**Kick-off: six-axis robot arm on a floor stand**

Our dealers sell to small workshops that load machines and spray water-based coatings. These customers want an industrial robot arm that a dealer can install in a day and keep running without sending it back to us. We plan 300 a year. Works cost of arm and stand, without controller, should stay below 9,000 euros. Processes and suppliers are open.

**Work**
- Tool and load together weigh 6 kg. Their centre of mass lies up to 100 mm ahead of the tool face and 50 mm off its axis.
- Reach is 1,430 mm, from the vertical axis to the wrist centre.
- The arm swings through at least 300°. The three main axes reach 120°/s and the three wrist axes 330°/s.
- It returns to a taught point within 0.1 mm either way.
- With the wrist straight, the arm enters a 200 mm round opening 400 mm deep, at any roll angle. Nothing loose may catch there.

**Site**
- The arm works two shifts a day in dust and coating mist. There is no explosive atmosphere.
- The stand is fixed to a concrete floor, within 700 by 700 mm.
- Dealers lift arm and stand together with a small workshop crane, so the total may not exceed 220 kg.

**Interfaces**
- Tool face: ISO 9409-1-40-4-M6.
- Our existing controller cabinet supplies 220 V and 3 kW, plus 24 V for brakes and 5 V for encoders. It has one cable for power and one for encoders, both with round connectors of shell size 28.

**Safety and service**
- No axis may drop when power fails.
- If the control fails at full speed, the three main axes must stop mechanically. Parts that are cheap to renew may be spent.
- The dealer changes grease in the three main joints, and the encoders' backup supply, on site without taking joints apart or losing the zero positions. After a motor exchange he finds zero again with simple gauges.

## Design

**What the load asks of each axis**

1. **Size the shoulder for the stretched arm.** I estimate 20 kg for the lower arm, 18 for the elbow, 7 for the forearm and 3 for the wrist, drives included. With the 6 kg load 100 mm ahead of the tool face, the moment at rest is 9.81 × (20×0.3 + 18×0.625 + 7×1.08 + 3×1.28 + 6×1.5) = about 370 N m. The elbow sees about 100 N m. The bend axis sees 6 × 9.81 × 0.224 = 13 N m, and the twist axis 6 × 9.81 × 0.05 = 3 N m.

2. **Lengths.** The shoulder stands 150 mm ahead of the swing axis. The lower arm is 625 mm long. The wrist centre lies 650 mm along the forearm and 85 mm off the elbow axis. Reach is 150 + 625 + √(650² + 85²) = 1,430 mm.

**Layout**

3. **A plain serial arm, without parallel link or balancer.** Moving the elbow's motor and reducer (9 kg) down to the shoulder would save 9 × 9.81 × 0.625 = 55 N m of 370. It would cost a second link and its bearings. A 1.5 kW motor covers the whole moment, so the cost aim decides for the simple chain.

4. **A hollow swing axis with its motor beside it.** A motor in line with the reducer is simpler, but it fills the middle and sends the cables round the outside of a joint that turns 340°. I set the motor 103 mm off the axis. A 21-tooth pinion drives an 82-tooth gear on a hollow cycloidal reducer. The harness, in a 28 mm sleeve, rises through a fixed guard tube and twists between a clip below and a tie above.

5. **Wrist motors at the wrist.** Motors behind the elbow would make the forearm lighter, but need nested shafts and a bevel pair, whose play acts on the tool. Here motor 5 lies in the root of the fork and drives through one short belt of 117.5 mm centres. Motor 6 lies in the tail of the wrist body, in line with its reducer. The wrist's leads run inside the forearm. The fork with both covers fits a circle of about 166 mm.

**Drives**

6. **Cycloidal reducers on axes 1 to 3, strain wave units on 4 to 6.** They have little play, and their own main bearings carry the links. Rated torque is motor torque × ratio × efficiency (0.8 on axes 1 to 3, 0.7 beyond), capped by the reducer.

| Axis | Motor, N m | Total ratio | Drive gives, N m | Reducer rated, N m | Load at rest, N m | Speed, °/s |
|---|---|---|---|---|---|---|
| Swing | 3.18 | 126.9 | 320 | 490 | none | 140 |
| Shoulder | 7.16 | 111 | 630 | 650 | 370 | 160 |
| Elbow | 2.39 | 149 | 285 | 290 | 100 | 170 |
| Roll | 0.64 | 80 | 35 | 39 | 13 | 450 |
| Bend | 0.32 | 88.9 | 20 | 24 | 13 | 375 |
| Twist | 0.32 | 50 | 7 | 7 | 3 | 550 |

   Every motor has a brake. The shoulder's holds 10 × 111 = 1,110 N m. The forearm hangs on the roll unit's crossed roller bearing alone: about 80 N m at rest, against 258 allowed.

**Links and stand**

7. **Iron below the shoulder, aluminium beyond it.** Base and turret are ductile iron, which is stiff and cheap, and their weight loads no motor but the swing. Lower arm, elbow housing, forearm and wrist body are A356-T6. The same walls in iron would weigh 2.6 times as much, at the shoulder's expense and the crane's.

8. **The lower arm stands on one side of both joints.** It is a hollow beam with 7 mm side walls, 116 mm wide at the shoulder axis and 92 at the elbow axis. Friction carries the torque. At the shoulder, eight M12 at 55 kN hold 8 × 55,000 × 0.15 × 0.0475 = 3,100 N m against a peak of 1,500. At the elbow, six M10 at 38 kN hold 1,200 against 700. Hardened washers spread the heads' load on the aluminium.

9. **The stand must be anchored.** Its feet span 530 by 600 mm, so its own weight, taken over the middle, resists at most 191 × 9.81 × 0.3 = 560 N m, and the shoulder can peak at 1,500. Each 12 mm foot takes an M12 anchor. Legs and rails are 50 mm square tube under a 16 mm plate.

**When the control fails**

10. **Stops that spend a cheap part.** The stretched arm has about 49 kg m² about the swing axis. At 140°/s that is ½ × 49 × 2.44² = about 145 J, to which the drive's gears and rotor add. A dog on the turret strikes an 18 mm pin of soft steel, which bends and is renewed; for the arm's share I estimate 11 mm at 14 kN. A drive that still pushes adds up to 800 × 0.011 / 0.155 = 57 J, so the pin has to be worked out for the whole blow. Shoulder and elbow meet 20 mm polyurethane buffers, which give 15 mm. The stretched arm alone brings ½ × 35 × 2.79² = 136 J to the shoulder's; whether buffers and lugs take that is still to be calculated.

    The shoulder stops 95° forward of upright, where a lug on the lower arm's hub meets the front buffer. At 155° the elbow axis would be 220 + 425 − 625 × cos 25° = 79 mm above the floor, and the housing's radius is 82 mm. The elbow stops 30° past square in folding. At 74° the wrist centre would come within 262 mm of the shoulder axis, and the hand, which reaches 121 mm from that centre, could touch the turret. At 30° the centre keeps 711 mm off, and 628 mm with the buffer squeezed. That clears turret and base, but not always the stand. With the hand bent level toward the legs, the wrist can sink until its centre is 591 mm below the shoulder axis. When the buffer is met, the centre is then √(711² − 591²) + 150 = 545 mm from the swing axis, and the bare hand reaches in to 424 mm, clear of the feet, which end at 400 mm. A load 100 mm ahead of the tool face reaches in to 545 − 218 = 327 mm, and can strike foot or leg. With the buffer squeezed, the centre comes to √(628² − 591²) + 150 = 362 mm, and the hand can strike a leg, as the legs end at 354 mm. The stop costs much of the working room close to turret, base and stand.

**Mist, cables and the dealer's visit**

11. **Closed rooms.** Covers, lids and connector plate lie on rubber gaskets, and lip seals close the grease rooms. Motors 1 and 2 stand in the open, where they are easy to exchange.

12. **Conduits at shoulder and elbow.** Two 34 mm conduits loop round these joints. Each turns in a swivel fitting on the lower arm, so it is bent and not wrung.

13. **Service from outside.** Reducers 1 to 3 each have a grease inlet on the motor side and an outlet on the output side. The battery board has two sockets, so the new battery goes on before the old one comes off. Loops in the harness let the connector plate be drawn out 120 mm. The shoulder is zeroed with a 6 mm pin, the other axes with notches under a 4 mm key. Motors 2 and 3 take their brakes along when they are exchanged, and the arm would fall. The manual therefore tells the dealer to hang the lower arm or the forearm from his workshop crane first.

**Making, at 300 a year**

- Links and cast covers: sand casting. Die-casting tools would be spread over too few pieces. The shapes get 1.5° of draft, 1.1° on faces that are machined later, and 3 mm of stock on most machined faces of the links. Behind its front stop lug the lower arm is cast solid, which saves a core, and is bored out.
- Shafts, rings, guard tubes and pulleys: turned or sawn from bar and tube. Both gears are hobbed and case-hardened.
- Plates, lids, cradle and bracket: laser-cut sheet, bent where needed. Gaskets are cut from rubber sheet, buffers are sawn from polyurethane bar, and the dog's rubber cap is moulded.
- Dog, block and finger: milled from bright bar.
- Stand: sawn tube and laser-cut plate, welded.
- Bought: motors, reducers, belts, bearings, seals, connectors, conduits and fittings.

**Assembly**

1. Weld and paint the stand, anchor it for the build and press in its two locating pins.
2. Fit saddle, seal and reducer 1 in the turret. Add the base from below, then guard tube and drain, and clip the tested harness in the base while its underside is still open.
3. Bolt the base to the stand and tie the harness to its saddle. Fit motor 1, the swing stops, reducer 2 and motor 2.
4. Fit the lower arm with its pressed-in diamond pins, then the elbow's stop finger.
5. Build the elbow unit on the bench and screw it to the arm.
6. Build forearm and wrist on the bench and screw them to the spindle.
7. Draw the harness on through hatch and hand holes, connect it, grease the joints, close the covers and set the zeros.

**Check against the brief**

- Payload 6 kg: met at rest on every axis by the table. Cycle times are to be tested.
- Reach: met, 1,430 mm.
- Swing: met, 340°.
- Speeds: met by gearing, 140°/s or more on the main axes and 375°/s or more on the wrist. Every motor but the swing's then runs above its rated speed, the shoulder's at 2,960 rpm against a limit of 3,000, so the speeds under load are to be tested.
- Repeatability of 0.1 mm: to be tested.
- 200 mm opening: met, about 166 mm at any roll angle. The slim part is 118 + 495 = 613 mm long, with the leads inside.
- Floor space: met, 530 by 600 mm.
- Installing in a day: to be tried with a dealer. Arm and stand come as one piece, on four anchors.
- Mass: to be weighed; 191 kg estimated.
- Tool face: met, four M6 on a 40 mm circle.
- Controller connectors: shell size 28 met; the buyer must still tell us the contact layout of his cables.
- 3 kW supply: to be tested. The motors' ratings add up to 3.65 kW, so the drives in the cabinet are set to hold them to 3 kW when all axes pull together.
- Dust and mist over two shifts: to be tested. The life of reducers, belts and moving cables isn't worked out yet, and must be before release.
- Holding without power: met; each brake exceeds its load at rest. On axes 2 to 6 they hold 1,110, 477, 104, 31 and 17.5 N m against 370, 100, 13, 13 and 3.
- Mechanical stops: not met when the forearm hangs and the shoulder is near level, as the hand can strike the floor, or a leg of the stand, before the buffers have stopped it; elsewhere to be calculated as above, then tested with real blows.
- Grease, backup supply and zeros: met. The twist unit's grease is filled at assembly and has no port.
- Cost: not costed; suppliers' prices must show whether it stays below 9,000 euros. Sand castings, the plain chain, the single belt in the fork and the tube stand serve it.

A weak spot that stays open: the conduits bend to about 60 mm radius, less than two diameters, because their fittings lie close together. The fittings must move apart, or a conduit made for that radius be found.

A graver one: with the shoulder more than 78° forward, a hanging forearm can bring the hand to the floor before any buffer is met, and a controller that has failed can't bar those poses. At the shoulder's stop the elbow axis is 645 − 625 × sin 5° = 591 mm above the floor, and forearm and hand reach 656 + 121 = 777 mm down. The shoulder can't stop soon enough, as the full reach needs the arm level. The stand would have to be about 270 mm taller, with the buffer's give counted. The floor would then no longer keep the hand off the legs: with both buffers squeezed, the wrist centre would come within 304 mm of the swing axis. So the elbow would also have to stop sooner, about 11° past square. All this is for the bare hand: a tool asks for a still taller stand and an earlier stop, so the buyer must name his longest one. How the taller stand suits the height of the customers' machines, its stiffness and the 220 kg, and whether the customers can spare the working room, has to be worked out. The model that follows has neither change, and can't be released until this is settled.

design.py (build123d, millimetres) builds the pieces and their assembly, and ends with product, the parts list, where each made piece names the folder of its shop programs. Its other words: bodies: what moves as one, the first standing still; joins: how the copies of a body hold; joints: a tree, each at 0 in the pose drawn; couples: gears, screws, belts and cables; cables: drawn only; order: each copy with the way it comes from, and how far; show: about six seconds of the product at work; stands: false if it is held, hung or bolted down; mounted: what a wall, door or bench holds; slack: loose by nature, but captive; yearly: how many are made in a year; spec: the ratings, loads, sizes and flows of such a product; drives: what moves each axis; tools: tool points with their payload; tolerances: datums, sizes and fits that matter, by piece. Part 1 of 5:

FILE: design.py
"""Six-axis industrial robot arm, 6 kg payload, 1430 mm reach, on its welded stand."""

import math
from functools import cache
from typing import NamedTuple

from build123d import *


# ---------------------------------------------------------------- axes and pose
# In the links' own frames the arm reaches toward -x; the shoulder motor is on its -y side, the lower arm on its +y side.
HEADING = 90  # the whole stands turned so far about z
STAND_H = 220  # floor to the foot of the base
SHOULDER = (-150, 425)  # x and z of axis 2, from the middle of the foot
ARM_L = 625  # axis 2 to axis 3
ROLL_Z = 85  # axis 3 to axis 4
FOREARM_L = 650  # axis 3 to the wrist centre, along axis 4
TOOL_L = 118  # wrist centre to the face of the tool flange
LEAN, PITCH, ROLL, BEND = 38, 20, -6, 96  # lower arm back, forearm up, forearm rolled, wrist down

# ---------------------------------------------------------------- shop allowances
DRAFT, STOCK_DRAFT, STOCK = 1.5, 1.1, 3  # on cast faces, on faces that are machined later; machining stock
CUTTER = 20  # the end mill that clears flats
LEAD = 0.5  # lead-in chamfer of turned pieces and seats
EDGE_BREAK = 0.3  # on the cut edges of the links and the stand's top; they are drawn sharp
RING_LEAD = (1, 1.73)  # 30 degree lead-in of a bore that an O-ring slides into: across, along
SLIP = 0.05  # comes off a shaft that slides into its bore
PRESS = 0.05  # comes on one that is pressed in
N7, K5, G6 = 0.025, 0.01, 0.015  # bearing seats: off the bore of a pressed outer ring, on the journal of a pressed inner ring, off that of a sliding one
FLOAT = 0.2  # comes off a spigot that finds its own centre
MARK_W, MARK_RUN = 4, 16  # zero marks: notches that line up under a 4 mm key
P7 = 0.02  # comes off the hole that holds a dowel
DOWEL_RUN = 1  # a dowel's slot is so much longer than wide
PITCHES = {3: 0.5, 4: 0.7, 5: 0.8, 6: 1, 8: 1.25, 10: 1.5, 12: 1.75, 16: 2}  # ISO metric coarse
CLEAR = {3: 3.4, 4: 4.5, 5: 5.5, 6: 6.6, 8: 9, 10: 11, 12: 13.5, 16: 18}  # clearance holes
SINK = {3: 6.5, 4: 8, 5: 10, 6: 11, 8: 15, 10: 18, 12: 20, 16: 28}  # counterbores
HEADS = {3: (5.5, 2.5), 4: (7, 3), 5: (8.5, 4), 6: (10, 5), 8: (13, 6), 10: (16, 8), 12: (18, 10), 16: (24, 14)}  # ISO 4762 head and key


class Holes(NamedTuple):
    """Like holes. Each place has its origin in the mouth and its z out of the metal."""

    places: list
    d: float
    depth: float
    kind: str = "drill"  # drill, ream, jig ream (to its floor), sink (flat floor), bore (milled), seat (bored to fit), tap (blind), tap through, slot
    pitch: float = 0  # of a fine thread
    lead: tuple = (LEAD, LEAD)  # of a seat
    run: float = 0  # of a slot, along the place's x


class Turned(NamedTuple):
    """A turned piece: steps (diameter, length) from z = 0 upward."""

    outside: list
    inside: list
    cone: str = ""  # the end, "+Z" or "-Z", that is pushed through a lip seal
    pilots: int = 0  # steps at that end, ahead of the seal's journal


def spot(way, level, u=0, v=0):
    """The plane that looks along way ("+X" to "-Z") at that level; u and v are its other two coordinates."""
    k, origin, normal = "XYZ".index(way[1]), [u, v], [0, 0, 0]
    origin.insert(k, level)
    normal[k] = 1 if way[0] == "+" else -1
    return Plane(origin, x_dir=(1, 0, 0) if k else (0, 1, 0), z_dir=normal)


def spots(way, level, points):
    return [spot(way, level, *point) for point in points]


def polar(r, angle, at=(0, 0)):
    return at[0] + r * math.cos(math.radians(angle)), at[1] + r * math.sin(math.radians(angle))


def circle_of(d, count, start=0, at=(0, 0)):
    return [polar(d / 2, start + 360 * k / count, at) for k in range(count)]


def corners_of(du, dv, at=(0, 0)):
    return [(at[0] + a * du, at[1] + b * dv) for a, b in ((-1, -1), (1, -1), (1, 1), (-1, 1))]


def outline(corners):
    """A face through corners (u, v) or (u, v, radius)."""
    clockwise = sum(a[0] * b[1] - a[1] * b[0] for a, b in zip(corners, corners[1:] + corners[:1])) < 0
    with BuildSketch() as shape:
        Polygon(*[corner[:2] for corner in corners[:: -1 if clockwise else 1]], align=None)
        for u, v, *radius in corners:
            if radius:
                fillet(shape.vertices().sort_by_distance((u, v, 0))[0], radius[0])
    return shape.sketch


def oblong(u0, u1, v0, v1, radius=0):
    return outline([(u, v, radius)[: 3 if radius else 2] for u, v in ((u0, v0), (u1, v0), (u1, v1), (u0, v1))])


def keyhole(r, half, length, neck=40, corner=8):
    """A round end about the origin that runs out into a strip along +u."""
    with BuildSketch() as shape:
        Circle(r)
        add(oblong(0, length, -half, half))
        fillet([v for v in shape.vertices() if 0 < v.X < r and abs(v.Y) > 1], neck)
        fillet(shape.vertices().group_by(Axis.X)[-1], corner)
    return shape.sketch


def spun(rows, plane=Plane.XY):
    """The solid that rows (r, z) or (r, z, radius) sweep about the plane's z."""
    with BuildPart() as body:
        revolve(Plane.XZ * outline(rows), axis=Axis.Z)
    return body.part.moved(plane.location)


def rod(d, start, end, plane=Plane.XY, taper=0):
    """A round from start to end along the plane's z; it narrows toward its end by taper degrees."""
    return spun([(0, start), (d / 2, start), (d / 2 - abs(end - start) * math.tan(math.radians(taper)), end), (0, end)], plane)


def drawn(sketch, plane, ahead, behind=0, edge=0, draft=DRAFT):
    """A sketch drawn with draft ahead of its plane and behind it; edge rounds the far rims."""
    with BuildPart() as body:
        for depth, back in ((behind, True), (ahead, False)):
            if depth:
                extrude(sketch, depth, taper=draft)
                if edge and depth > edge:
                    fillet(body.faces().sort_by(Axis.Z)[-1].edges(), edge)
                if back:
                    mirror(about=Plane.XY, mode=Mode.REPLACE)
    return body.part.moved(plane.location)


def roofed(solid, face, pull):
    """The solid, cut off at a face that lies along the pull, with draft to both sides of the parting."""
    for side in (1, -1):
        solid = solid.split(Plane(face.origin, z_dir=face.z_dir + Vector(pull) * side * math.tan(math.radians(STOCK_DRAFT))), Keep.BOTTOM)
    return solid


def blend(builder, solid, radius, above=-1000):
    """Adds a solid to the part that is being built, and fillets the seam above that z."""
    add(solid)
    fillet([e for e in builder.edges(Select.NEW) if e.bounding_box().max.Z > above], radius)


def pitch_of(holes):
    return holes.pitch or PITCHES[holes.d]


def pilot_of(holes):
    """Diameter and depth of the hole that is drilled before a blind thread is tapped, or a hole is reamed."""
    if holes.kind == "ream":
        return holes.d - 0.2, holes.depth + 3
    return holes.d - pitch_of(holes), holes.depth + 3 * pitch_of(holes)


def slot_room(r, run, depth):
    with BuildPart() as room:
        with BuildSketch():
            SlotCenterPoint((run / 2, 0), (0, 0), 2 * r)
        extrude(amount=-depth)
    return room.part


def cut(*patterns):
    """Drills, bores or taps each pattern in the part that is being built. Threads are plain, at the major diameter."""
    for holes in patterns:
        r, depth = holes.d / 2, holes.depth
        rows = [(r + holes.lead[0], 0), (r, -holes.lead[1])] if holes.kind == "seat" else [(r, 0)]
        rows.append((r, -depth))
        if holes.kind in ("tap", "ream"):
            core, depth = pilot_of(holes)
            rows += [(core / 2, -holes.depth), (core / 2, -depth)]
        tool = slot_room(r, holes.run, depth) if holes.kind == "slot" else spun([(0, 0), *rows, (0, -depth)])
        add([tool.moved(place.location) for place in holes.places], mode=Mode.SUBTRACT)


def seal_cone(d):
    """The DIN 3760 cone that leads a shaft of that diameter into its lip seal: across, along."""
    return (1.5, 3) if d <= 40 else (2, 4)


def end_leads(shape, end):
    """The lead-ins outside that end of a turned piece that are more than a chamfer, by their step's number from that end."""
    journal, _ = shape.outside[:: -1 if end == "+Z" else 1][shape.pilots]
    return {shape.pilots: seal_cone(journal)} if shape.cone == end else {}


def contour(steps, inside=False, first={}, last={}):
    """Points (diameter, z) along turned steps, with a lead-in on each edge that stands out."""
    points, z, way = [], 0, -1 if inside else 1
    for k, (d, length) in enumerate(steps):
        before, after = (steps[j][0] if 0 <= j < len(steps) else d - 9 * way for j in (k - 1, k + 1))
        across, along = first.get(k, (LEAD, LEAD))
        points += [(d - 2 * across * way, z), (d, z + along)] if (d - before) * way > 0 else [(d, z)]
        z += length
        across, along = last.get(len(steps) - 1 - k, (LEAD, LEAD))
        points += [(d, z - along), (d - 2 * across * way, z)] if (d - after) * way > 0 else [(d, z)]
    return points


def half_section(shape):
    outside = contour(shape.outside, False, end_leads(shape, "-Z"), end_leads(shape, "+Z"))
    inside = contour(shape.inside, True) or [(0, 0), (0, length_of(shape))]
    return Plane.XZ * outline([(d / 2, z) for d, z in outside + inside[::-1]])


def length_of(shape):
    return sum(length for _, length in shape.outside)


def passing(way, level, points, size, depth):
    """Clearance holes for screws of that size."""
    return Holes(spots(way, level, points), CLEAR[size], depth)


def sunk(way, level, points, size, depth):
    """Counterbores for screws of that size."""
    return Holes(spots(way, level, points), SINK[size], depth, "sink")


def radial_slot(way, level, r, angle, at, width, run, depth):
    start, end = (spot(way, level, *polar(radius, angle, at)) for radius in (r, r + run))
    return Holes([Plane(start.origin, end.origin - start.origin, start.z_dir)], width, depth, "slot", run=run)


def zero_mark(way, level, r, angle, at=(0, 0), depth=4):
    """A notch in a face, from that radius out through its rim."""
    return radial_slot(way, level, r, angle, at, MARK_W, MARK_RUN, depth)


def dowel_slot(way, level, r, angle, pin, at=(0, 0)):
    """Takes the free half of a dowel, which so clocks the piece and leaves the centring to its pilot."""
    return radial_slot(way, level, r - DOWEL_RUN / 2, angle, at, pin[0], DOWEL_RUN, pin[1] / 2 + 1.5)


def dowel_hole(place, pin):
    """The reamed hole for one half of a dowel (diameter, length)."""
    return Holes([place], pin[0], pin[1] / 2 + 0.5, "ream")


# ---------------------------------------------------------------- bought drives
class Pin(NamedTuple):
    """A locating pin: its two diameters, and the length of either half."""

    head: float
    shank: float
    half: float


class Motor(NamedTuple):
    """An AC servo motor with brake and absolute encoder. Its flange lies on z = 0, its shaft points to +z."""

    frame: float
    length: float
    cap: tuple  # encoder cap: diameter, length
    flange: float
    pilot: tuple  # diameter, height
    circle: float
    screw: int
    shaft: tuple  # diameter, length from the flange
    key: float
    sockets: list  # for power and encoder, on its +y side: x, y, z, thread


class Cycloid(NamedTuple):
    """A two-stage cycloidal reducer. Its output face lies on z = 0, the rest above it."""

    flange: tuple  # diameter, from, to
    body: tuple  # diameter, from, to
    output: tuple  # diameter, length
    case_holes: list
    case_screw: int
    output_holes: list
    output_screw: int
    face_ring: float  # bore of the O-ring in its output face


SWING_MOTOR = Motor(100, 158, (62, 24), 10, (95, 3), 115, 8, (19, 45), 6, [(0, 62, -114, 23), (0, 34, -147, 20)])  # 1 kW
SHOULDER_MOTOR = Motor(130, 162, (72, 28), 12, (110, 6), 145, 8, (22, 55), 6, [(0, 67, -114, 23), (0, 39, -148, 20)])  # 1.5 kW
ELBOW_MOTOR = Motor(80, 150, (60, 26), 8, (70, 3), 90, 6, (19, 35), 6, [(0, 40, -112, 17), (0, 31, -138, 12)])  # 750 W
ROLL_MOTOR = Motor(60, 97, (48, 20), 6, (50, 3), 70, 4, (11, 30), 4, [(-12, 30, -70, 12), (12, 30, -70, 12)])  # 200 W
WRIST_MOTOR = Motor(40, 100, (36, 20), 5, (30, 2.5), 46, 3, (8, 25), 3, [(0, 20, -68, 12), (0, 20, -90, 12)])  # 100 W, axes 5 and 6
LEAD_OUTLET = (-7, 7, -80, -68, 25.5)  # motor 6 has flying leads in place of sockets: x, z and height of their outlet
END_SHIELD, TERMINAL_BOX = 18, 38  # of motors 1 and 2: length, side
SWING_GEARBOX = Cycloid((222, 28, 50), (182, 6, 64), (150, 58), circle_of(204, 8, 22.5), 8, circle_of(120, 8, 22.5), 10, 98)  # hollow
SHOULDER_GEARBOX = Cycloid((190, 29, 51), (160, 21, 73), (130, 70), circle_of(175, 12, 15), 8, circle_of(95, 8, 22.5), 12, 60)  # compact (N) series
ELBOW_GEARBOX = Cycloid((145, 23, 43), (124, 7, 63), (96, 60), circle_of(135, 12, 15), 6, circle_of(70, 6), 10, 40)  # compact (N) series
SWING_RATIO, SHOULDER_RATIO, ELBOW_RATIO, ROLL_RATIO, BEND_RATIO, TWIST_RATIO = 32.5, 111, 149, 50, 80, 50  # of the reducers alone
ROLL_UNIT, BEND_UNIT = (115, 90, 76, 9), (90, 70, 58, 7)  # strain wave units: diameters of flange, body and output, thickness of the flange
ROLL_INPUT_D, ROLL_BORE = 42, 29  # its hollow input shaft
ROLL_REGISTER = (46, 3)  # in its output face: diameter, and how far the spindle reaches into it
ROLL_CASE_HOLES, ROLL_OUTPUT_HOLES, ROLL_INPUT_HOLES = circle_of(102, 12), circle_of(57, 12), circle_of(35.5, 6)  # strain wave unit 25
BEND_CASE_HOLES, BEND_OUTPUT_HOLES, BEND_INPUT_HOLES = circle_of(84, 12), circle_of(34, 8, 22.5), circle_of(17, 4)  # flat strain wave unit 20; the belt runs between the heads
TWIST_CASE_HOLES, TWIST_OUTPUT_HOLES = circle_of(62, 8, 22.5), circle_of(17, 6)  # strain wave unit 14
MODULE, PINION_TEETH, GEAR_TEETH, BACKLASH = 2, 21, 82, 0.08  # spur stage of axis 1
BELT_PITCH, BELT_W, BELT_BACK, BELT_LAND = 5, 9, 1.17, 0.57  # HTD 5M: back and land from the pitch line
BELT_TOOTH = [(0.58, 1.94), (1.07, 1.61), (1.44, 0.97), (1.6, 0)]  # half a tooth: along the belt, below the land
GROOVE_W, GROOVE_DEPTH, PULLEY_FACE = 3.3, 2.2, 11  # HTD 5M pulley
ROLL_MOTOR_TEETH, ROLL_TEETH, BEND_MOTOR_TEETH, BEND_TEETH = 20, 32, 18, 20
ROLL_CENTRES, BEND_CENTRES = 76.9, 117.5  # belts of 285 and 330 mm
GLAND_THREAD, LEAD_THREAD, PLUG_THREAD = (32, 1.5), (25, 1.5), (10, 1)  # EN 60423 for conduit and cable glands; DIN 908 grease plugs
LARGE_PIN, SMALL_PIN = Pin(10, 8, 15), Pin(4, 3, 4)  # in stand and lower arm; in spindle and tool flange
FOREARM_PIN, DOG_PIN = (4, 10), (12, 30)  # ISO 8734 dowels
SHOULDER_PIN_AT, ELBOW_PIN_AT, SPINDLE_PIN_AT, FOREARM_PIN_AT, FLANGE_PIN_AT = (47.5, -90), (35, -90), (28.5, 15), (51, 0), (10, 30)  # radius and angle
DOWEL_LEADS = {4: 0.63, 12: 2.5}
HARD_WASHERS = {10: (10.5, 20, 2), 12: (13, 24, 2.5)}  # ISO 7089, under the screws of the lower arm
LID_SIZE, HAND_HOLE, LID_SCREWS = (58, 66), (34, 56), (24, 22)  # the hand holes in lower arm and elbow housing


def motor_holes(motor, at=(0, 0), turn=0):
    return circle_of(motor.circle, 4, 45 + turn, at)


def extent_of(size, at=(0, 0), margin=0):
    """From and to, on both axes, of a rectangle about that point."""
    return tuple(middle + side * (length / 2 + margin) for length, middle in zip(size, at) for side in (-1, 1))


def gland_hole(place, depth):
    return Holes([place], GLAND_THREAD[0], depth, "tap through", GLAND_THREAD[1])


def plug_holes(places, depth):
    return Holes(places, PLUG_THREAD[0], depth, "tap through", PLUG_THREAD[1])


# ---------------------------------------------------------------- base
FOOT, FOOT_T, FOOT_PAD = 310, 16, 19  # square, thickness, height of the bolts' seats
BASE_STOCK = 5.5  # under the foot and at the rear
FOOT_BOLTS, FOOT_DOWELS = corners_of(130, 130), [(-100, -140), (-100, 140)]
BASE_TOP, BASE_R, BASE_FOOT_R = 175, 122.5, 140
BASE_SEAT, BASE_DECK = 127, 113  # reducer's seat and the underside of its deck
SIDE_BOX = (-65, 98, 60, 152, 112)  # x, y, height
REAR_X, REAR_HALF, REAR_H = 200, 90, 160  # the connector box
REAR_WINDOW = (-62, 62, 26, 134)
REAR_RIM, REAR_RIBS = (176, 198, -56, 56, 192), [(100, 184, y - 6, y + 6, 172) for y in (-48, 48)]  # x, y, height
STOP_PIN_D, STOP_PIN_X, STOP_PIN_Z, STOP_PIN_TOP = 18, 155, 130, 202  # the pin that ends the swing: diameter, place, its lower and upper end
STOP_PIN_BOSS = (115, STOP_PIN_X + 15, -17, 17, 124)  # under the roof of the connector box: x, y, underside
PLATE_SCREWS = [(y, z) for y in (-72, 72) for z in (22, 80, 138)]
SWING_TUBE_D, TUBE_SCREWS = 40, circle_of(54, 4)  # guards the cables in axis 1
BASE_COVE = [(120, FOOT_T - 1), (151, FOOT_T - 1), (BASE_FOOT_R + 0.5, FOOT_T + 1, 10), (137, FOOT_T + 16), (120, FOOT_T + 16)]  # blends the drum into the foot
BASE_WELL = [(0, BASE_SEAT + 2), (70, BASE_SEAT + 2, 2), (73, 131, 2), (82, 131, 2), (86, BASE_SEAT, 3), (112, BASE_SEAT, 5), (115, 210), (0, 210)]  # holds the reducer; its dished floor keeps the cast deck thin
BASE_ROOM = [(0, -BASE_STOCK), (129, -BASE_STOCK), (118, BASE_DECK + 1, 8), (72, BASE_DECK + 1, 2), (68, BASE_DECK - 2, 2), (18, BASE_DECK - 2), (18, BASE_WELL[0][1]), BASE_WELL[0]]
BASE_FOOT_HOLES = passing("-Z", 0, FOOT_BOLTS, 16, FOOT_PAD + 2)
BASE_FOOT_SEATS = sunk("+Z", FOOT_PAD + 2, FOOT_BOLTS, 16, 2)
BASE_DOWEL_HOLES = Holes(spots("-Z", 0, FOOT_DOWELS), LARGE_PIN.head, FOOT_T + 1, "ream")
BASE_DECK_FACE = Holes([spot("-Z", BASE_DECK - 3)], 142, 3, "bore")
BASE_TUBE_SEAT = Holes([spot("-Z", BASE_DECK)], SWING_TUBE_D, BASE_SEAT - BASE_DECK, "seat", lead=RING_LEAD)
BASE_TUBE_TAPS = Holes(spots("-Z", BASE_DECK, TUBE_SCREWS), 5, 7.5, "tap")
BASE_EARTH = (42, 0)  # on the bare underside of the deck
BASE_EARTH_TAP = Holes([spot("-Z", BASE_DECK, *BASE_EARTH)], 4, 8, "tap")
HARNESS_D, HARNESS_CLIP = 28, (15, 1, 1.8, 24)  # the sleeved bundle in axis 1; its P-clip: width, band, lining, from loop to screw
CLIP_HEADING, CLIP_RUN, PILLAR = 20, 56, (50, 8)  # the bundle runs from that clip to the axis; the clip's pillar: length, stud
PILLAR_AT = polar(HARNESS_CLIP[3], CLIP_HEADING + 90, polar(-CLIP_RUN, CLIP_HEADING))
BASE_PILLAR_TAP = Holes([spot("-Z", BASE_DECK, *PILLAR_AT)], 6, PILLAR[1] + 1.5, "tap")
BASE_GEARBOX_HOLES = passing("-Z", BASE_DECK, SWING_GEARBOX.output_holes, 10, BASE_SEAT - BASE_DECK)
BASE_GEARBOX_SEAT = Holes([spot("+Z", 131)], SWING_GEARBOX.output[0], 131 - BASE_SEAT, "seat")
BASE_SUMP = Holes([spot("+Z", BASE_SEAT)], 88, 2, "bore")  # gathers the grease that has passed down through the reducer
BASE_DRAIN = plug_holes([spot("-Z", BASE_DECK, 0, -42)], BASE_SEAT - BASE_DECK)
BASE_RIM_FACE = Holes([spot("+Z", BASE_TOP + STOCK)], 254, STOCK, "bore")
BASE_PIN_FACE = Holes([spot("+Z", REAR_H + 1, STOP_PIN_X)], 26, 3, "bore")
BASE_PIN_SEAT = Holes([spot("+Z", REAR_H - 2, STOP_PIN_X)], STOP_PIN_D, REAR_H - 2 - STOP_PIN_Z, "seat")
BASE_PIN_VENT = Holes([spot("+Z", STOP_PIN_Z, STOP_PIN_X)], 8, STOP_PIN_Z - STOP_PIN_BOSS[4] + 0.5)
SWING_MARK = (BASE_R - 1.5, 210)  # radius, angle
BASE_MARK = zero_mark("+Z", BASE_TOP, *SWING_MARK)
BASE_PLATE_TAPS = Holes(spots("+X", REAR_X, PLATE_SCREWS), 5, 9, "tap")


@cache
def base_blank():
    """The base as cast, without its core. The mould parts under the foot."""
    under = Plane.XY.offset(-BASE_STOCK)
    with BuildPart() as base:
        add(spun([(0, -BASE_STOCK), (BASE_FOOT_R + 2, -BASE_STOCK), (BASE_R - 0.3, BASE_TOP + STOCK), (0, BASE_TOP + STOCK)]))
        blend(base, drawn(oblong(*SIDE_BOX[:4], 12), under, SIDE_BOX[4] + BASE_STOCK, edge=5), 4, above=0)
        blend(base, drawn(oblong(60, REAR_X + BASE_STOCK, -REAR_HALF, REAR_HALF, 8), under, REAR_H + BASE_STOCK, edge=3, draft=STOCK_DRAFT), 3, above=0)
        blend(base, drawn(oblong(-FOOT / 2, FOOT / 2, -FOOT / 2, FOOT / 2, 18), under, FOOT_T + BASE_STOCK, edge=3), 3, above=0)
        for x, y in FOOT_BOLTS:
            add(drawn(oblong(x - 19, x + 19, y - 19, y + 19, 10), Plane.XY.offset(FOOT_T - 1), FOOT_PAD - FOOT_T + 2.8, draft=20))
        add(spun(BASE_COVE))
        for *plan, top in (REAR_RIM, *REAR_RIBS):
            add(drawn(oblong(*plan, 5), Plane.XY.offset(REAR_H - 5), top - REAR_H + 5, edge=3))
        add(spun(BASE_WELL), mode=Mode.SUBTRACT)
    return base.part


@cache
def base_room():
    """What the core keeps free: the drum, the side box and the connector box with its window."""
    with BuildPart() as room:
        add(drawn(oblong(100, REAR_X - 14, 11 - REAR_HALF, REAR_HALF - 11, 10), Plane.XY.offset(14), REAR_H - 25, edge=5))
        add(rod(2 * BASE_R + 6, BASE_DECK - 12, BASE_TOP), mode=Mode.SUBTRACT)
        extrude(Plane.XY.offset(STOP_PIN_BOSS[4]) * oblong(*STOP_PIN_BOSS[:4], 12), REAR_H - STOP_PIN_BOSS[4], mode=Mode.SUBTRACT)
        add(drawn(oblong(SIDE_BOX[0] + 11, SIDE_BOX[1] - 11, 60, SIDE_BOX[3] - 11, 10), Plane.XY.offset(14), SIDE_BOX[4] - 25, edge=5))
        add(spun(BASE_ROOM))
        extrude(spot("+X", REAR_X - 26) * oblong(*REAR_WINDOW, 10), 36)
    return room.part


def make_base():
    with BuildPart() as base:
        add(base_blank())
        add(base_room(), mode=Mode.SUBTRACT)
        split(bisect_by=Plane.XY)
        split(bisect_by=spot("-X", REAR_X))
        cut(BASE_RIM_FACE, BASE_GEARBOX_SEAT, BASE_DECK_FACE, BASE_TUBE_SEAT, BASE_SUMP, BASE_DRAIN, BASE_MARK)
        cut(BASE_FOOT_HOLES, BASE_FOOT_SEATS, BASE_DOWEL_HOLES, BASE_TUBE_TAPS, BASE_EARTH_TAP, BASE_GEARBOX_HOLES, BASE_PLATE_TAPS)
        cut(BASE_PILLAR_TAP, BASE_PIN_FACE, BASE_PIN_SEAT, BASE_PIN_VENT)
    return base.part


# ---------------------------------------------------------------- turret
TURRET_Z = BASE_SEAT + SWING_GEARBOX.flange[2]  # its underside
SWING_MOTOR_ANGLE, SWING_MOTOR_Z = -29, 278
SWING_MOTOR_AT = polar(MODULE * (PINION_TEETH + GEAR_TEETH) / 2, SWING_MOTOR_ANGLE)
TURRET_DRUM = [(0, 168), (BASE_R, 168), (BASE_R, 203, 3), (112, 206, 3), (112, 252, 9), (0, 268)]
DISC_R, DISC_MOTOR_Y, DISC_SEAT_Y = 119, -50, 4  # the upright disc: radius, motor face, reducer's seat
TURRET_DISC = [(0, DISC_MOTOR_Y - STOCK), (90, DISC_MOTOR_Y - STOCK, 2), (95, -44, 4), (DISC_R - 1.2, -39, 16), (DISC_R, 0), (DISC_R - 0.4, 12, 2), (112, 12), (110, DISC_SEAT_Y + STOCK), (0, DISC_SEAT_Y + STOCK)]
TURRET_NECK = [(-100, 225), (34, 225), (31, 300, 60), (10, 408, 25), (-70, 486), (-190, 380), (-153, 312, 10), (-153, 252, 8), (-104, 244, 8)]  # x, z
TURRET_HOOD, HOOD_Y, HOOD_TOP = [(-52, 240), (31, 240), (29, 300, 60), (17, 357, 9), (-52, 357, 9)], 46, 354  # takes the cables to the conduit
LIFT_LUG, LIFT_EYE = [(-184, 530), (-164, 574, 10), (-136, 574, 10), (-116, 530)], (SHOULDER[0], 558)
MARK_LUG = [(-72, 497), (-36, 501, 4), (-42, 440), (-72, 440)]  # carries the zero mark
MARK_PIN, MARK_R, MARK_ANGLE, MARK_LEAN = 6, 125, 33, 45  # a pin passes through that lug into the lower arm when it leans so far back
STOP_BOSS, STOP_BOSS_Y = [(-129, 250, 6), (-129, 311.5, 6), (-108, 311.5, 10), (-64, 254), (-64, 238), (-98, 238)], 52  # x, z: backs the stop block
PINION_HUMP, MOTOR_PAD = (48, 132, 206, 262, 22), (38, 142, 244, SWING_MOTOR_Z + STOCK + 1, 7)  # x, z, corner radius
HATCH, HATCH_WINDOW = (-52, 14, 282, 378, 8), (-38, 0, 296, 364, 10)  # x, z, corner radius
HATCH_SCREWS, HATCH_GLAND = corners_of(26, 41, (-19, 330)), (-19, 330)
GEAR_ROOM = [(0, 165), (88, 165), (88, 244, 5), (48, 244, 3), (44, 237), (0, 237)]
DISC_ROOM = [(0, -60), (17, -60), (17, -30), (60, -30, 4), (60, -17), (77, -17), (77, 20), (0, 20)]
NECK_ROOM = [(-96, 270, 6), (23, 270, 4), (21, 300, 40), (2, 402, 12), (-16, 420, 4), (-30, 370, 60), (-60, 325, 60), (-104, 296, 6)]
HOOD_ROOM = [(-43, 270, 6), (21, 270, 4), (19, 300, 40), (11, 338, 6), (-43, 338, 6)]
TURRET_GLAND, LEAD_GLAND = spot("+Y", HOOD_Y, -11, 312), spot("+X", 32, 18, 316)  # of the conduit, and of motor 1's leads
LEAD_PAD, LEAD_PAD_Y, LEAD_ROOM = (12, 35, 290, 340, 5), (4, 40), (5, 23, 297, 332, 5)  # that gland stands out, so that the leads bend gently: x, z, corner radius
RING_CIRCLE = 212
RING_SCREWS = circle_of(RING_CIRCLE, 8, 22.5, SHOULDER)
DOG_X, DOG_Z = -116, 193  # seat of the axis 1 stop
DOG_SCREWS = [(-26, 0), (26, 0)]
BLOCK_X, BLOCK_Y, BLOCK_Z = -126, 33, 298  # seat of the axis 2 stop
BLOCK_SCREWS = [(-9, 0), (9, 0)]
PAD_SIZE, PAD_T, PAD_PLATE_T, PAD_SCREWS = (44, 34), 20, 3, [(-11, 0), (11, 0)]  # the buffers of axes 2 and 3
HOOD_PAD_AT = (-24, 29)
TURRET_GEARBOX_SEAT = Holes([spot("-Z", TURRET_Z)], SWING_GEARBOX.body[0], 16, "seat", lead=RING_LEAD)
TURRET_GEARBOX_TAPS = Holes(spots("-Z", TURRET_Z, SWING_GEARBOX.case_holes), 8, 15, "tap")
TURRET_BOSS_FACE = Holes([spot("-Z", 236)], 98, 4, "bore")
TURRET_BEARING_SEAT = Holes([spot("-Z", 240)], 78 + SLIP, 10.5, "seat")  # the outer ring slides in, and finds its own centre in retaining compound
TURRET_BEARING_RELIEF = Holes([spot("-Z", 250.5)], 72, 1.5, "bore")
TURRET_SEAL_SEAT = Holes([spot("-Z", 252)], 62, 7, "seat")
SADDLE_Z = 259  # underside of the saddle that the harness is tied to
TURRET_SADDLE_SEAT = Holes([spot("-Z", SADDLE_Z)], 46, 8, "seat")
TURRET_SADDLE_WAY = Holes([spot("-Z", SADDLE_Z + TURRET_SADDLE_SEAT.depth)], 38, 4, "bore")
TURRET_MOTOR_SEAT = Holes([spot("+Z", SWING_MOTOR_Z, *SWING_MOTOR_AT)], SWING_MOTOR.pilot[0], 4, "seat")
MOTOR_RING = 70  # bore of the O-ring under motor 1
TURRET_RING_RECESS = Holes([spot("+Z", SWING_MOTOR_Z - 4, *SWING_MOTOR_AT)], MOTOR_RING + 5, 1, "bore")
TURRET_PINION_WAY = Holes([spot("+Z", SWING_MOTOR_Z - 5, *SWING_MOTOR_AT)], 50, 19, "bore")
TURRET_MOTOR_TAPS = Holes(spots("+Z", SWING_MOTOR_Z, motor_holes(SWING_MOTOR, SWING_MOTOR_AT)), 8, 12, "tap")
TURRET_PAD_TAPS = Holes(spots("+Z", HOOD_TOP, [(HOOD_PAD_AT[0] + u, HOOD_PAD_AT[1]) for u, _ in PAD_SCREWS]), 5, 10, "tap")
DISC_RECESS = Holes([spot("+Y", 13, *SHOULDER)], 226, 13 - DISC_SEAT_Y, "bore")
DISC_GEARBOX_SEAT = Holes([spot("+Y", DISC_SEAT_Y, *SHOULDER)], SHOULDER_GEARBOX.body[0], 24, "seat", lead=RING_LEAD)
DISC_GEARBOX_TAPS = Holes(spots("+Y", DISC_SEAT_Y, [(x + SHOULDER[0], z + SHOULDER[1]) for x, z in SHOULDER_GEARBOX.case_holes]), 8, 15, "tap")
DISC_RING_TAPS = Holes(spots("+Y", DISC_SEAT_Y, RING_SCREWS), 5, 12, "tap")
DISC_MOTOR_FACE = Holes([spot("-Y", DISC_MOTOR_Y - STOCK - 1, *SHOULDER)], 192, STOCK + 1, "bore")
DISC_MOTOR_SEAT = Holes([spot("-Y", DISC_MOTOR_Y, *SHOULDER)], SHOULDER_MOTOR.pilot[0], 7, "seat")
DISC_SEAL_SEAT = Holes([spot("-Y", DISC_MOTOR_Y + 7, *SHOULDER)], 52, 8, "seat")
DISC_GEAR_WAY = Holes([spot("-Y", DISC_MOTOR_Y + 15, *SHOULDER)], 40, 6, "bore")
DISC_MOTOR_TAPS = Holes(spots("-Y", DISC_MOTOR_Y, motor_holes(SHOULDER_MOTOR, SHOULDER)), 8, 15, "tap")
DISC_PLUG = plug_holes([spot("-Y", DISC_MOTOR_Y, *polar(73.5, -90, SHOULDER))], 30)
HUMP_PLUG_FACE = Holes([spot("-Y", -94, SWING_MOTOR_AT[0], 232)], 18, 4, "sink")
HUMP_PLUG = plug_holes([spot("-Y", -90, SWING_MOTOR_AT[0], 232)], 13)
HATCH_TAPS = Holes(spots("-Y", DISC_MOTOR_Y, HATCH_SCREWS), 4, 8, "tap")
LIFT_HOLE = Holes([spot("-Y", -10, *LIFT_EYE)], 14, 20)
TURRET_GLAND_HOLE = gland_hole(TURRET_GLAND, 11)
LEAD_GLAND_FACE = Holes([LEAD_GLAND.offset(STOCK)], 35, STOCK, "bore")
LEAD_GLAND_HOLE = Holes([LEAD_GLAND], LEAD_THREAD[0], 12, "tap through", LEAD_THREAD[1])
DOG_TAPS = Holes(spots("-X", DOG_X, [(y, DOG_Z + z) for y, z in DOG_SCREWS]), 10, 19, "tap")
TURRET_DOG_PIN = dowel_hole(spot("-X", DOG_X, 0, DOG_Z), DOG_PIN)
BLOCK_TAPS = Holes(spots("-X", BLOCK_X, [(BLOCK_Y + y, BLOCK_Z + z) for y, z in BLOCK_SCREWS]), 6, 14, "tap")
TURRET_MARK = zero_mark("-Z", TURRET_Z, *SWING_MARK)
TURRET_MARK_HOLE = Holes([spot("+Y", 8, *polar(MARK_R, MARK_ANGLE, SHOULDER))], MARK_PIN, 33, "ream")
# Flats milled on the turret: the way they look, their level, and their extent on the other two axes.
TURRET_FLATS = {
    "motor": ("+Z", SWING_MOTOR_Z, (36, 146, -108, 8)),
    "buffer": ("+Y", 12, (-62, 28, HOOD_TOP, HOOD_TOP + 22)),
    "gland": ("+Y", HOOD_Y, (-64, 42, 282, 378)),
    "hatch": ("-Y", DISC_MOTOR_Y, (-56, 18, 278, 382)),
    "dog": ("-X", DOG_X, (-52, 52, 166, 214)),
    "block": ("-X", BLOCK_X, (13, 64, 240, 326)),
}


def mill_flats(flats, height=40):
    """Takes the stock off each flat of the part that is being built; the cutter leaves round corners."""
    for way, level, (u0, u1, v0, v1) in flats.values():
        with BuildSketch(spot(way, level, (u0 + u1) / 2, (v0 + v1) / 2)) as reach:
            RectangleRounded(u1 - u0, v1 - v0, CUTTER / 2)
        extrude(reach.sketch, height, mode=Mode.SUBTRACT)


@cache
def turret_blank():
    """The turret as cast, without its cores. The mould parts on y = 0."""
    with BuildPart() as turret:
        add(roofed(spun(TURRET_DRUM, Plane.XY.rotated((0, 0, 90))), spot("-Z", TURRET_Z - 5), (0, 1, 0)))
        blend(turret, drawn(outline(TURRET_NECK), Plane.XZ, 47, 10, edge=4), 5)
        add(drawn(outline(TURRET_HOOD), Plane.XZ, 0, HOOD_Y + STOCK, edge=3))
        add(drawn(oblong(*LEAD_PAD), Plane.XZ, *LEAD_PAD_Y, edge=3, draft=STOCK_DRAFT))
        add(drawn(oblong(*HATCH), Plane.XZ.offset(40), STOCK - DISC_MOTOR_Y - 40, draft=5))
        add(drawn(outline(LIFT_LUG), Plane.XZ, 8, 8, edge=3, draft=5))
        add(drawn(outline(MARK_LUG), Plane.XZ, 24, 8, edge=2))
        add(drawn(outline(STOP_BOSS), Plane.XZ, 0, STOP_BOSS_Y, edge=3))
        add(drawn(oblong(*PINION_HUMP), Plane.XZ, 92, 6, edge=16))
        add(drawn(oblong(*MOTOR_PAD), Plane.XZ, 103, 3, edge=3, draft=STOCK_DRAFT))
        add(rod(225, DISC_SEAT_Y + STOCK, 20, spot("+Y", 0, *SHOULDER)), mode=Mode.SUBTRACT)
        add(spun(TURRET_DISC, spot("+Y", 0, *SHOULDER)))
    return turret.part


@cache
def turret_rooms():
    """What the three cores keep free: the gear room, the bore of the disc, and the cable way in the neck."""
    with BuildPart() as gears:
        add(spun(GEAR_ROOM))
        add(spun([(0, 213), (29, 213, 4), (29, 258, 4), (0, 258)], spot("+Z", 0, *SWING_MOTOR_AT)))
    with BuildPart() as neck:
        add(drawn(outline(NECK_ROOM), Plane.XZ.offset(-1), 38, draft=0))
        add(drawn(outline(HOOD_ROOM), Plane.XZ.offset(-37), 38, draft=0))
        extrude(Plane.XZ.offset(-33) * oblong(*LEAD_ROOM), 32)
        extrude(Plane.XZ.offset(30) * oblong(*HATCH_WINDOW), 24)
        add(rod(25, -12, STOCK + 1, TURRET_GLAND))
    return gears.part, spun(DISC_ROOM, spot("+Y", 0, *SHOULDER)), neck.part


def make_turret():
    with BuildPart() as turret:
        add(turret_blank())
        add(turret_rooms(), mode=Mode.SUBTRACT)
        split(bisect_by=spot("+Z", TURRET_Z))
        mill_flats(TURRET_FLATS)
        cut(TURRET_GEARBOX_SEAT, TURRET_BOSS_FACE, TURRET_BEARING_SEAT, TURRET_BEARING_RELIEF, TURRET_SEAL_SEAT, TURRET_SADDLE_SEAT, TURRET_SADDLE_WAY, TURRET_GEARBOX_TAPS)
        cut(TURRET_MOTOR_SEAT, TURRET_RING_RECESS, TURRET_PINION_WAY, TURRET_MOTOR_TAPS, TURRET_PAD_TAPS)
        cut(DISC_RECESS, DISC_GEARBOX_SEAT, DISC_GEARBOX_TAPS, DISC_RING_TAPS, TURRET_GLAND_HOLE, TURRET_MARK, TURRET_MARK_HOLE)
        cut(DISC_MOTOR_FACE, DISC_MOTOR_SEAT, DISC_SEAL_SEAT, DISC_GEAR_WAY, DISC_MOTOR_TAPS, DISC_PLUG)
        cut(HUMP_PLUG_FACE, HUMP_PLUG, HATCH_TAPS, LIFT_HOLE, LEAD_GLAND_FACE, LEAD_GLAND_HOLE, DOG_TAPS, TURRET_DOG_PIN, BLOCK_TAPS)
    return turret.part


# ---------------------------------------------------------------- lower arm (origin on axis 2, z along the arm)
ARM_HUB_R, ARM_TOP_R, ARM_WALL = 100, 54, 7
ARM_ROOT_HALF, ARM_TOP_HALF = 58, 46  # half the beam's width at either axis
ARM_HUB_Y, ARM_TOP_Y, ARM_BOSS_Y = 52, 92, 142  # the two machined inner faces, and the boss over the elbow's screws
ARM_PILOT = 3  # depth of both registers
ARM_FRONT = [(47.5, -110), (95, -110), (95, 19, 25), (174, 98, 14), (165, 536, 10), (127, 574, 15), (123, 690), (88.5, 690), (88.5, 497), (98, 470, 30), (98, 160, 45), (47.5, 104, 12)]  # y, z
ARM_ROOM_FRONT = [(88, 128, 6), (112, 58, 4), (166, 108, 10), (158, 530, 6), (128, 560, 5), (111, 543, 6), (111, 490, 30), (106, 470, 30), (105, 160, 40)]  # y, z; the wall is thicker behind the stop finger
ARM_RIBS, ARM_RIB_Y = (135, 410), 176  # pads across the outer face, for the user's hoses
ARM_DOG, ARM_DOG_Y = [(-16, 107), (0, 103), (55.5, 105), (58.5, 146, 5), (0, 155), (-37, 154, 3)], 18  # x, z: lies flat on the rear buffer of axis 2, and covers it
FRONT_DOG, FRONT_DOG_END = [(6, 30), (0, 29.2), (-150, 44.9, 3), (-137, 76, 6), (6, 127)], 90  # x, z: lies flat on the front buffer when the arm is just past level; and its far end in y
ARM_LUG, ARM_LUG_Y = [(-26, 40), (-9, 84, 6), (9, 84, 6), (26, 40)], 106  # on the upper hub: x and z from axis 3
ARM_GLANDS = [Plane((0, 144.5, 71.5), (1, 0, 0), (0, 1, -1)), Plane((0, 146.5, 551.5), (1, 0, 0), (0, 1, 1))]
FINGER_AT, FINGER_SIZE = (24, 515), (25, 40, 76)  # the axis 3 stop: x and z; along x, z and y
FINGER_SCREWS = [(0, -10), (0, 10)]
ARM_LID_X, ARM_LID_AT = 54, (133, 335)  # the hand hole in the back of the beam
ARM_EARTH, ARM_EARTH_BOSS, ARM_EARTH_T = spot("+X", 45, ARM_LID_AT[0], 316), (123, 143, 296, 321, 6), 8  # a ledge inside it
ARM_HUB_GRIP, ARM_TOP_GRIP = 22.5, 28  # metal under the washers of the reducers' screws
ELBOW_MARK = (72, 234)  # radius, angle
ARM_TOP_SCREWS = [(x, z + ARM_L) for x, z in ELBOW_GEARBOX.output_holes]
ARM_HUB_FACE = Holes([spot("-Y", ARM_DOG_Y - 4)], 2 * ARM_HUB_R + 7, ARM_HUB_Y - ARM_DOG_Y + 4, "bore")  # also makes room for the shoulder ring behind the front dog
ARM_HUB_SEAT = Holes([spot("-Y", ARM_HUB_Y)], SHOULDER_GEARBOX.output[0], ARM_PILOT, "seat")
ARM_TOP_SEAT = Holes([spot("-Y", ARM_TOP_Y, 0, ARM_L)], ELBOW_GEARBOX.output[0], ARM_PILOT, "seat")
ARM_FINGER_TAPS = Holes(spots("-Y", ARM_TOP_Y, [(FINGER_AT[0] + x, FINGER_AT[1] + z) for x, z in FINGER_SCREWS]), 8, 20, "tap through")
ARM_HUB_FLOOR, ARM_TOP_FLOOR = ARM_HUB_Y + ARM_PILOT + ARM_HUB_GRIP, ARM_TOP_Y + ARM_PILOT + ARM_TOP_GRIP
ARM_HUB_SINKS = Holes(spots("+Y", 134, SHOULDER_GEARBOX.output_holes), 26, 134 - ARM_HUB_FLOOR, "bore")
ARM_HUB_HOLES = passing("+Y", ARM_HUB_FLOOR, SHOULDER_GEARBOX.output_holes, 12, ARM_HUB_GRIP)
ARM_TOP_SINKS = Holes(spots("+Y", ARM_BOSS_Y + 1, ARM_TOP_SCREWS), 22, ARM_BOSS_Y + 1 - ARM_TOP_FLOOR, "bore")
ARM_TOP_HOLES = passing("+Y", ARM_TOP_FLOOR, ARM_TOP_SCREWS, 10, ARM_TOP_GRIP)
ARM_PINS = [spot("-Y", ARM_HUB_Y + ARM_PILOT, *polar(*SHOULDER_PIN_AT)), spot("-Y", ARM_TOP_Y + ARM_PILOT, *polar(*ELBOW_PIN_AT, (0, ARM_L)))]
ARM_PIN_HOLES = Holes(ARM_PINS, LARGE_PIN.shank - P7, LARGE_PIN.half + 3, "jig ream")  # a diamond pin is pressed into each hub, and slides into its reducer
ARM_PORTS = [spot("+Y", 93), spot("+Y", ARM_BOSS_Y - 2, 0, ARM_L)]  # the old grease of reducers 2 and 3 leaves through the middle of each hub
ARM_PORT_FACES = Holes([port.offset(3) for port in ARM_PORTS], 22, 3, "bore")
ARM_PORT_TAPS, ARM_PORT_WAYS = Holes(ARM_PORTS, PLUG_THREAD[0], 10, "tap", PLUG_THREAD[1]), Holes(ARM_PORTS, 8, 45)
ARM_MARK_HOLE = Holes([spot("-Y", ARM_DOG_Y, *polar(MARK_R, MARK_ANGLE + MARK_LEAN))], MARK_PIN, 14, "jig ream")
ARM_MARK = zero_mark("-Y", ARM_TOP_Y, *ELBOW_MARK, (0, ARM_L))
ARM_LID_TAPS = Holes(spots("+X", ARM_LID_X, corners_of(*LID_SCREWS, ARM_LID_AT)), 4, 11, "tap through")
ARM_EARTH_FACE, ARM_EARTH_TAP = Holes([ARM_EARTH.offset(3)], 16, 3, "bore"), Holes([ARM_EARTH], 4, ARM_EARTH_T, "tap through")
ARM_RIB_TAPS = Holes(spots("+Y", ARM_RIB_Y, [(x, z) for z in ARM_RIBS for x in (-30, 30)]), 5, 6, "tap")
ARM_GLAND_FACES = [Holes([place.offset(depth)], 44, depth, "bore") for place, depth in zip(ARM_GLANDS, (4, 18))]
ARM_GLAND_HOLES = [gland_hole(place, 13) for place in ARM_GLANDS]
ARM_FLATS = {
    "top": ("-Y", ARM_TOP_Y, (-62, 62, 484, 716)),
    "lid": ("+X", ARM_LID_X, extent_of(LID_SIZE, ARM_LID_AT, 6)),
    **{f"rib {k}": ("+Y", ARM_RIB_Y, (-56, 56, z - 15, z + 15)) for k, z in enumerate(ARM_RIBS)},
}


def arm_side(inset=0):
    """The arm seen along its axes: two hubs and a tapering beam."""
    with BuildSketch() as side:
        Circle(ARM_HUB_R - inset)
        add(outline([(inset - ARM_ROOT_HALF, 0), (ARM_ROOT_HALF - inset, 0), (ARM_TOP_HALF - inset, ARM_L), (inset - ARM_TOP_HALF, ARM_L)]))
        with Locations((0, ARM_L)):
            Circle(ARM_TOP_R - inset)
        fillet([v for v in side.vertices() if 40 < v.Y < ARM_L - 1 and abs(v.X) > 1], 150 + inset)
    return Plane.XZ * side.sketch


@cache
def arm_blank():
    """The arm as cast, without its core. The mould parts on x = 0."""
    with BuildPart() as arm:
        extrude(arm_side(), 200, dir=(0, 1, 0))
        add(drawn(outline(ARM_FRONT), Plane.YZ, 110, 110, draft=STOCK_DRAFT), mode=Mode.INTERSECT)
        fillet([e for e in arm.edges(Select.NEW) if e.center().Y > ARM_TOP_Y or e.center().Z < ARM_L / 2], 7)
        add(roofed(spun([(0, 110), (50, 110), (49, ARM_BOSS_Y + 1), (0, ARM_BOSS_Y + 1)], spot("+Y", 0, 0, ARM_L)), spot("+Y", ARM_BOSS_Y), (1, 0, 0)))
        lug = extrude(spot("-Y", ARM_TOP_Y - 6, 0, ARM_L) * outline(ARM_LUG), 24, dir=(0, 1, 0), mode=Mode.PRIVATE)
        add(roofed(roofed(lug, spot("-Y", ARM_TOP_Y - STOCK), (1, 0, 0)), spot("+Y", ARM_LUG_Y), (1, 0, 0)))
        for z in ARM_RIBS:
            add(drawn(oblong(150, ARM_RIB_Y + STOCK, z - 11, z + 11, 5), Plane.YZ, 44, 44, edge=3))
        add(roofed(extrude(Plane.XZ.offset(-16) * outline(ARM_DOG), 76, dir=(0, 1, 0), mode=Mode.PRIVATE), spot("-Y", ARM_DOG_Y), (1, 0, 0)))
        front = extrude(Plane.XZ.offset(-16) * outline(FRONT_DOG), 76, dir=(0, 1, 0), mode=Mode.PRIVATE)
        add(roofed(roofed(front, spot("-Y", ARM_DOG_Y), (1, 0, 0)), spot("+Y", FRONT_DOG_END), (1, 0, 0)))
        add(drawn(oblong(*extent_of(LID_SIZE, ARM_LID_AT, 2), 8), Plane.YZ.offset(ARM_LID_X - 10), 10 + STOCK))
    return arm.part

@cache
def arm_room():
    """What the core keeps free: the beam, open at both conduit glands and at the hand hole."""
    with BuildPart() as room:
        extrude(arm_side(ARM_WALL), 200, dir=(0, 1, 0))
        add(drawn(outline(ARM_ROOM_FRONT), Plane.YZ, 110, 110, draft=STOCK_DRAFT), mode=Mode.INTERSECT)
        with BuildSketch(Plane.XZ.offset(-60)):
            Circle(72)
        extrude(amount=-70, mode=Mode.SUBTRACT)
        for place in ARM_GLANDS:
            add(rod(27, -34, 6, place))
        extrude(Plane.YZ * oblong(*extent_of(HAND_HOLE, ARM_LID_AT), 5), ARM_LID_X + STOCK + 1)
        extrude(Plane.YZ.offset(ARM_EARTH.origin.X + 2) * oblong(*ARM_EARTH_BOSS), -ARM_EARTH_T - 2, mode=Mode.SUBTRACT)
    return room.part


def make_lower_arm():
    with BuildPart() as arm:
        add(arm_blank())
        add(arm_room(), mode=Mode.SUBTRACT)
        mill_flats(ARM_FLATS)
        cut(ARM_HUB_FACE, ARM_HUB_SEAT, ARM_TOP_SEAT, ARM_FINGER_TAPS, ARM_PIN_HOLES, ARM_MARK_HOLE, ARM_MARK)
        cut(ARM_PORT_FACES, ARM_PORT_TAPS, ARM_PORT_WAYS, ARM_LID_TAPS, ARM_EARTH_FACE, ARM_EARTH_TAP)
        cut(ARM_HUB_SINKS, ARM_HUB_HOLES, ARM_TOP_SINKS, ARM_TOP_HOLES, ARM_RIB_TAPS, *ARM_GLAND_FACES, *ARM_GLAND_HOLES)
    return arm.part


# ---------------------------------------------------------------- elbow housing (origin on axis 3, forearm toward -x)
DRUM_R, DRUM_Y, COVER_Y = 82, 88, -72  # the drum round axis 3: radius, its end at the arm, its face under the motor cover
NOSE_X, NOSE_R, BACK_X = -112, 65, 15  # the faces toward the forearm and under the rear cover
BOX_HALF, ROLL_MOTOR_Z = 57, ROLL_Z + ROLL_CENTRES
ELBOW_GEARBOX_Y = ARM_TOP_Y + ARM_PILOT - ELBOW_GEARBOX.flange[2]  # its seat
ELBOW_MOTOR_Y = -27  # its face
ELBOW_DRUM = [(0, COVER_Y - STOCK), (DRUM_R - 1.4, COVER_Y - STOCK), (DRUM_R, 0), (DRUM_R - 1.6, DRUM_Y, 2), (0, DRUM_Y)]
ELBOW_BOX = [(-74, -25), (-107, 34, 30), (-107, 205, 28), (BACK_X + 5, 205, 12), (BACK_X + 5, 20)]  # x, z
ELBOW_LOBE = [(-40, -20), (-72, -32), (-106, 38, 20), (-106, 78, 18), (-60, 101, 18), (-10, 76)]  # under the hood of the motor cover
ELBOW_FOLD, ELBOW_STRETCH, OVERRUN = -30, 96, 1  # ends of axis 3, from square to the lower arm; its buffers stand so much further
FINGER_REACH = FINGER_SIZE[0] / 2 + PAD_PLATE_T + PAD_T  # from the middle of the finger to the face of either buffer
FOLD_DOG = [(0, -66), (0, -123, 5), (34, -117, 5), (46, -52)]  # the lugs that meet those buffers: from the buffer's face, and along the arm from axis 3
STRETCH_DOG = [(0, -20), (-38, -74), (0, -80, 10), (0, -124, 5), (19, -124, 5), (31, -20)]  # a web ties its root to the drum
ELBOW_RIBS, ELBOW_RIB_Z = (-62, -12), 219  # pads on top, for the user's valves
ELBOW_GLAND = spot("+Y", 78, -16, 150)
CLAMP_BOSSES, CLAMP_BOSS_Y = [(-22, 108), (-62, 108)], 66  # under the gland, for the user's hose clamps
BELT_LID_AT, BELT_LID_Z = (-67, 0), 206  # the hand hole over the belt of axis 4
ELBOW_ROOM = [(-88, 30), (-88, 140, 4), (-100, 152, 6), (-100, 198, 22), (3, 198, 6), (3, 30)]  # x, z
ELBOW_MOUTH = (-39, 39, 106, 196, 6)  # y, z, corner radius
ELBOW_BORES = [(0, -82), (59, -82), (59, -30, 3), (13, -30), (13, -6), (59, -6, 5), (59, ELBOW_GEARBOX_Y + STOCK), (74.5, ELBOW_GEARBOX_Y + STOCK), (74.5, 95), (0, 95)]
ELBOW_WINDOW = (-66, 52)  # leads to the elbow motor
HOOD_TURN = 30  # of the motor and its cover about axis 3
COVER_SCREWS = [polar(75, HOOD_TURN + a) for a in (-180, -135, -90, -45, 0, 45)] + [(-96, 44), (-78, 83)]
BACK_SCREWS = corners_of(46, 41, (0, 151))
CRADLE_SCREWS = corners_of(45, 11)
SIDE_PLUG_AT = (-42, 128)
ELBOW_RECESS = Holes([spot("+Y", ELBOW_GEARBOX_Y + STOCK + 1)], 149, STOCK + 1, "bore")
ELBOW_GEARBOX_SEAT = Holes([spot("+Y", ELBOW_GEARBOX_Y)], ELBOW_GEARBOX.body[0], 22, "seat", lead=RING_LEAD)
ELBOW_GEARBOX_TAPS = Holes(spots("+Y", ELBOW_GEARBOX_Y, ELBOW_GEARBOX.case_holes), 6, 17, "tap")
ELBOW_GLAND_FACE = Holes([ELBOW_GLAND.offset(STOCK + 1)], 54, STOCK + 1, "bore")
ELBOW_GLAND_HOLE = gland_hole(ELBOW_GLAND, 12)
ELBOW_MOTOR_FACE = Holes([spot("-Y", ELBOW_MOTOR_Y - 7)], 116, 7, "bore")
ELBOW_MOTOR_SEAT = Holes([spot("-Y", ELBOW_MOTOR_Y)], ELBOW_MOTOR.pilot[0], 4, "seat")
ELBOW_SEAL_SEAT = Holes([spot("-Y", ELBOW_MOTOR_Y + 4)], 47, 11, "seat")
ELBOW_GEAR_WAY = Holes([spot("-Y", ELBOW_MOTOR_Y + 15)], 36, 7, "bore")
ELBOW_MOTOR_TAPS = Holes(spots("-Y", ELBOW_MOTOR_Y, motor_holes(ELBOW_MOTOR, turn=HOOD_TURN)), 6, 14, "tap")
ELBOW_COVER_TAPS = Holes(spots("-Y", COVER_Y, COVER_SCREWS), 4, 8, "tap")
ELBOW_SIDE_PLUG_FACE = Holes([spot("-Y", -64, *SIDE_PLUG_AT)], 22, 4, "sink")
ELBOW_SIDE_PLUG = plug_holes([spot("-Y", -60, *SIDE_PLUG_AT)], 11)  # a spare port into the dry belt room
NOSE_FACE = Holes([spot("-X", NOSE_X - 6, 0, ROLL_Z)], 2 * NOSE_R + 4, 6, "bore")
NOSE_SEAT = Holes([spot("-X", NOSE_X, 0, ROLL_Z)], ROLL_UNIT[1], 29, "seat")
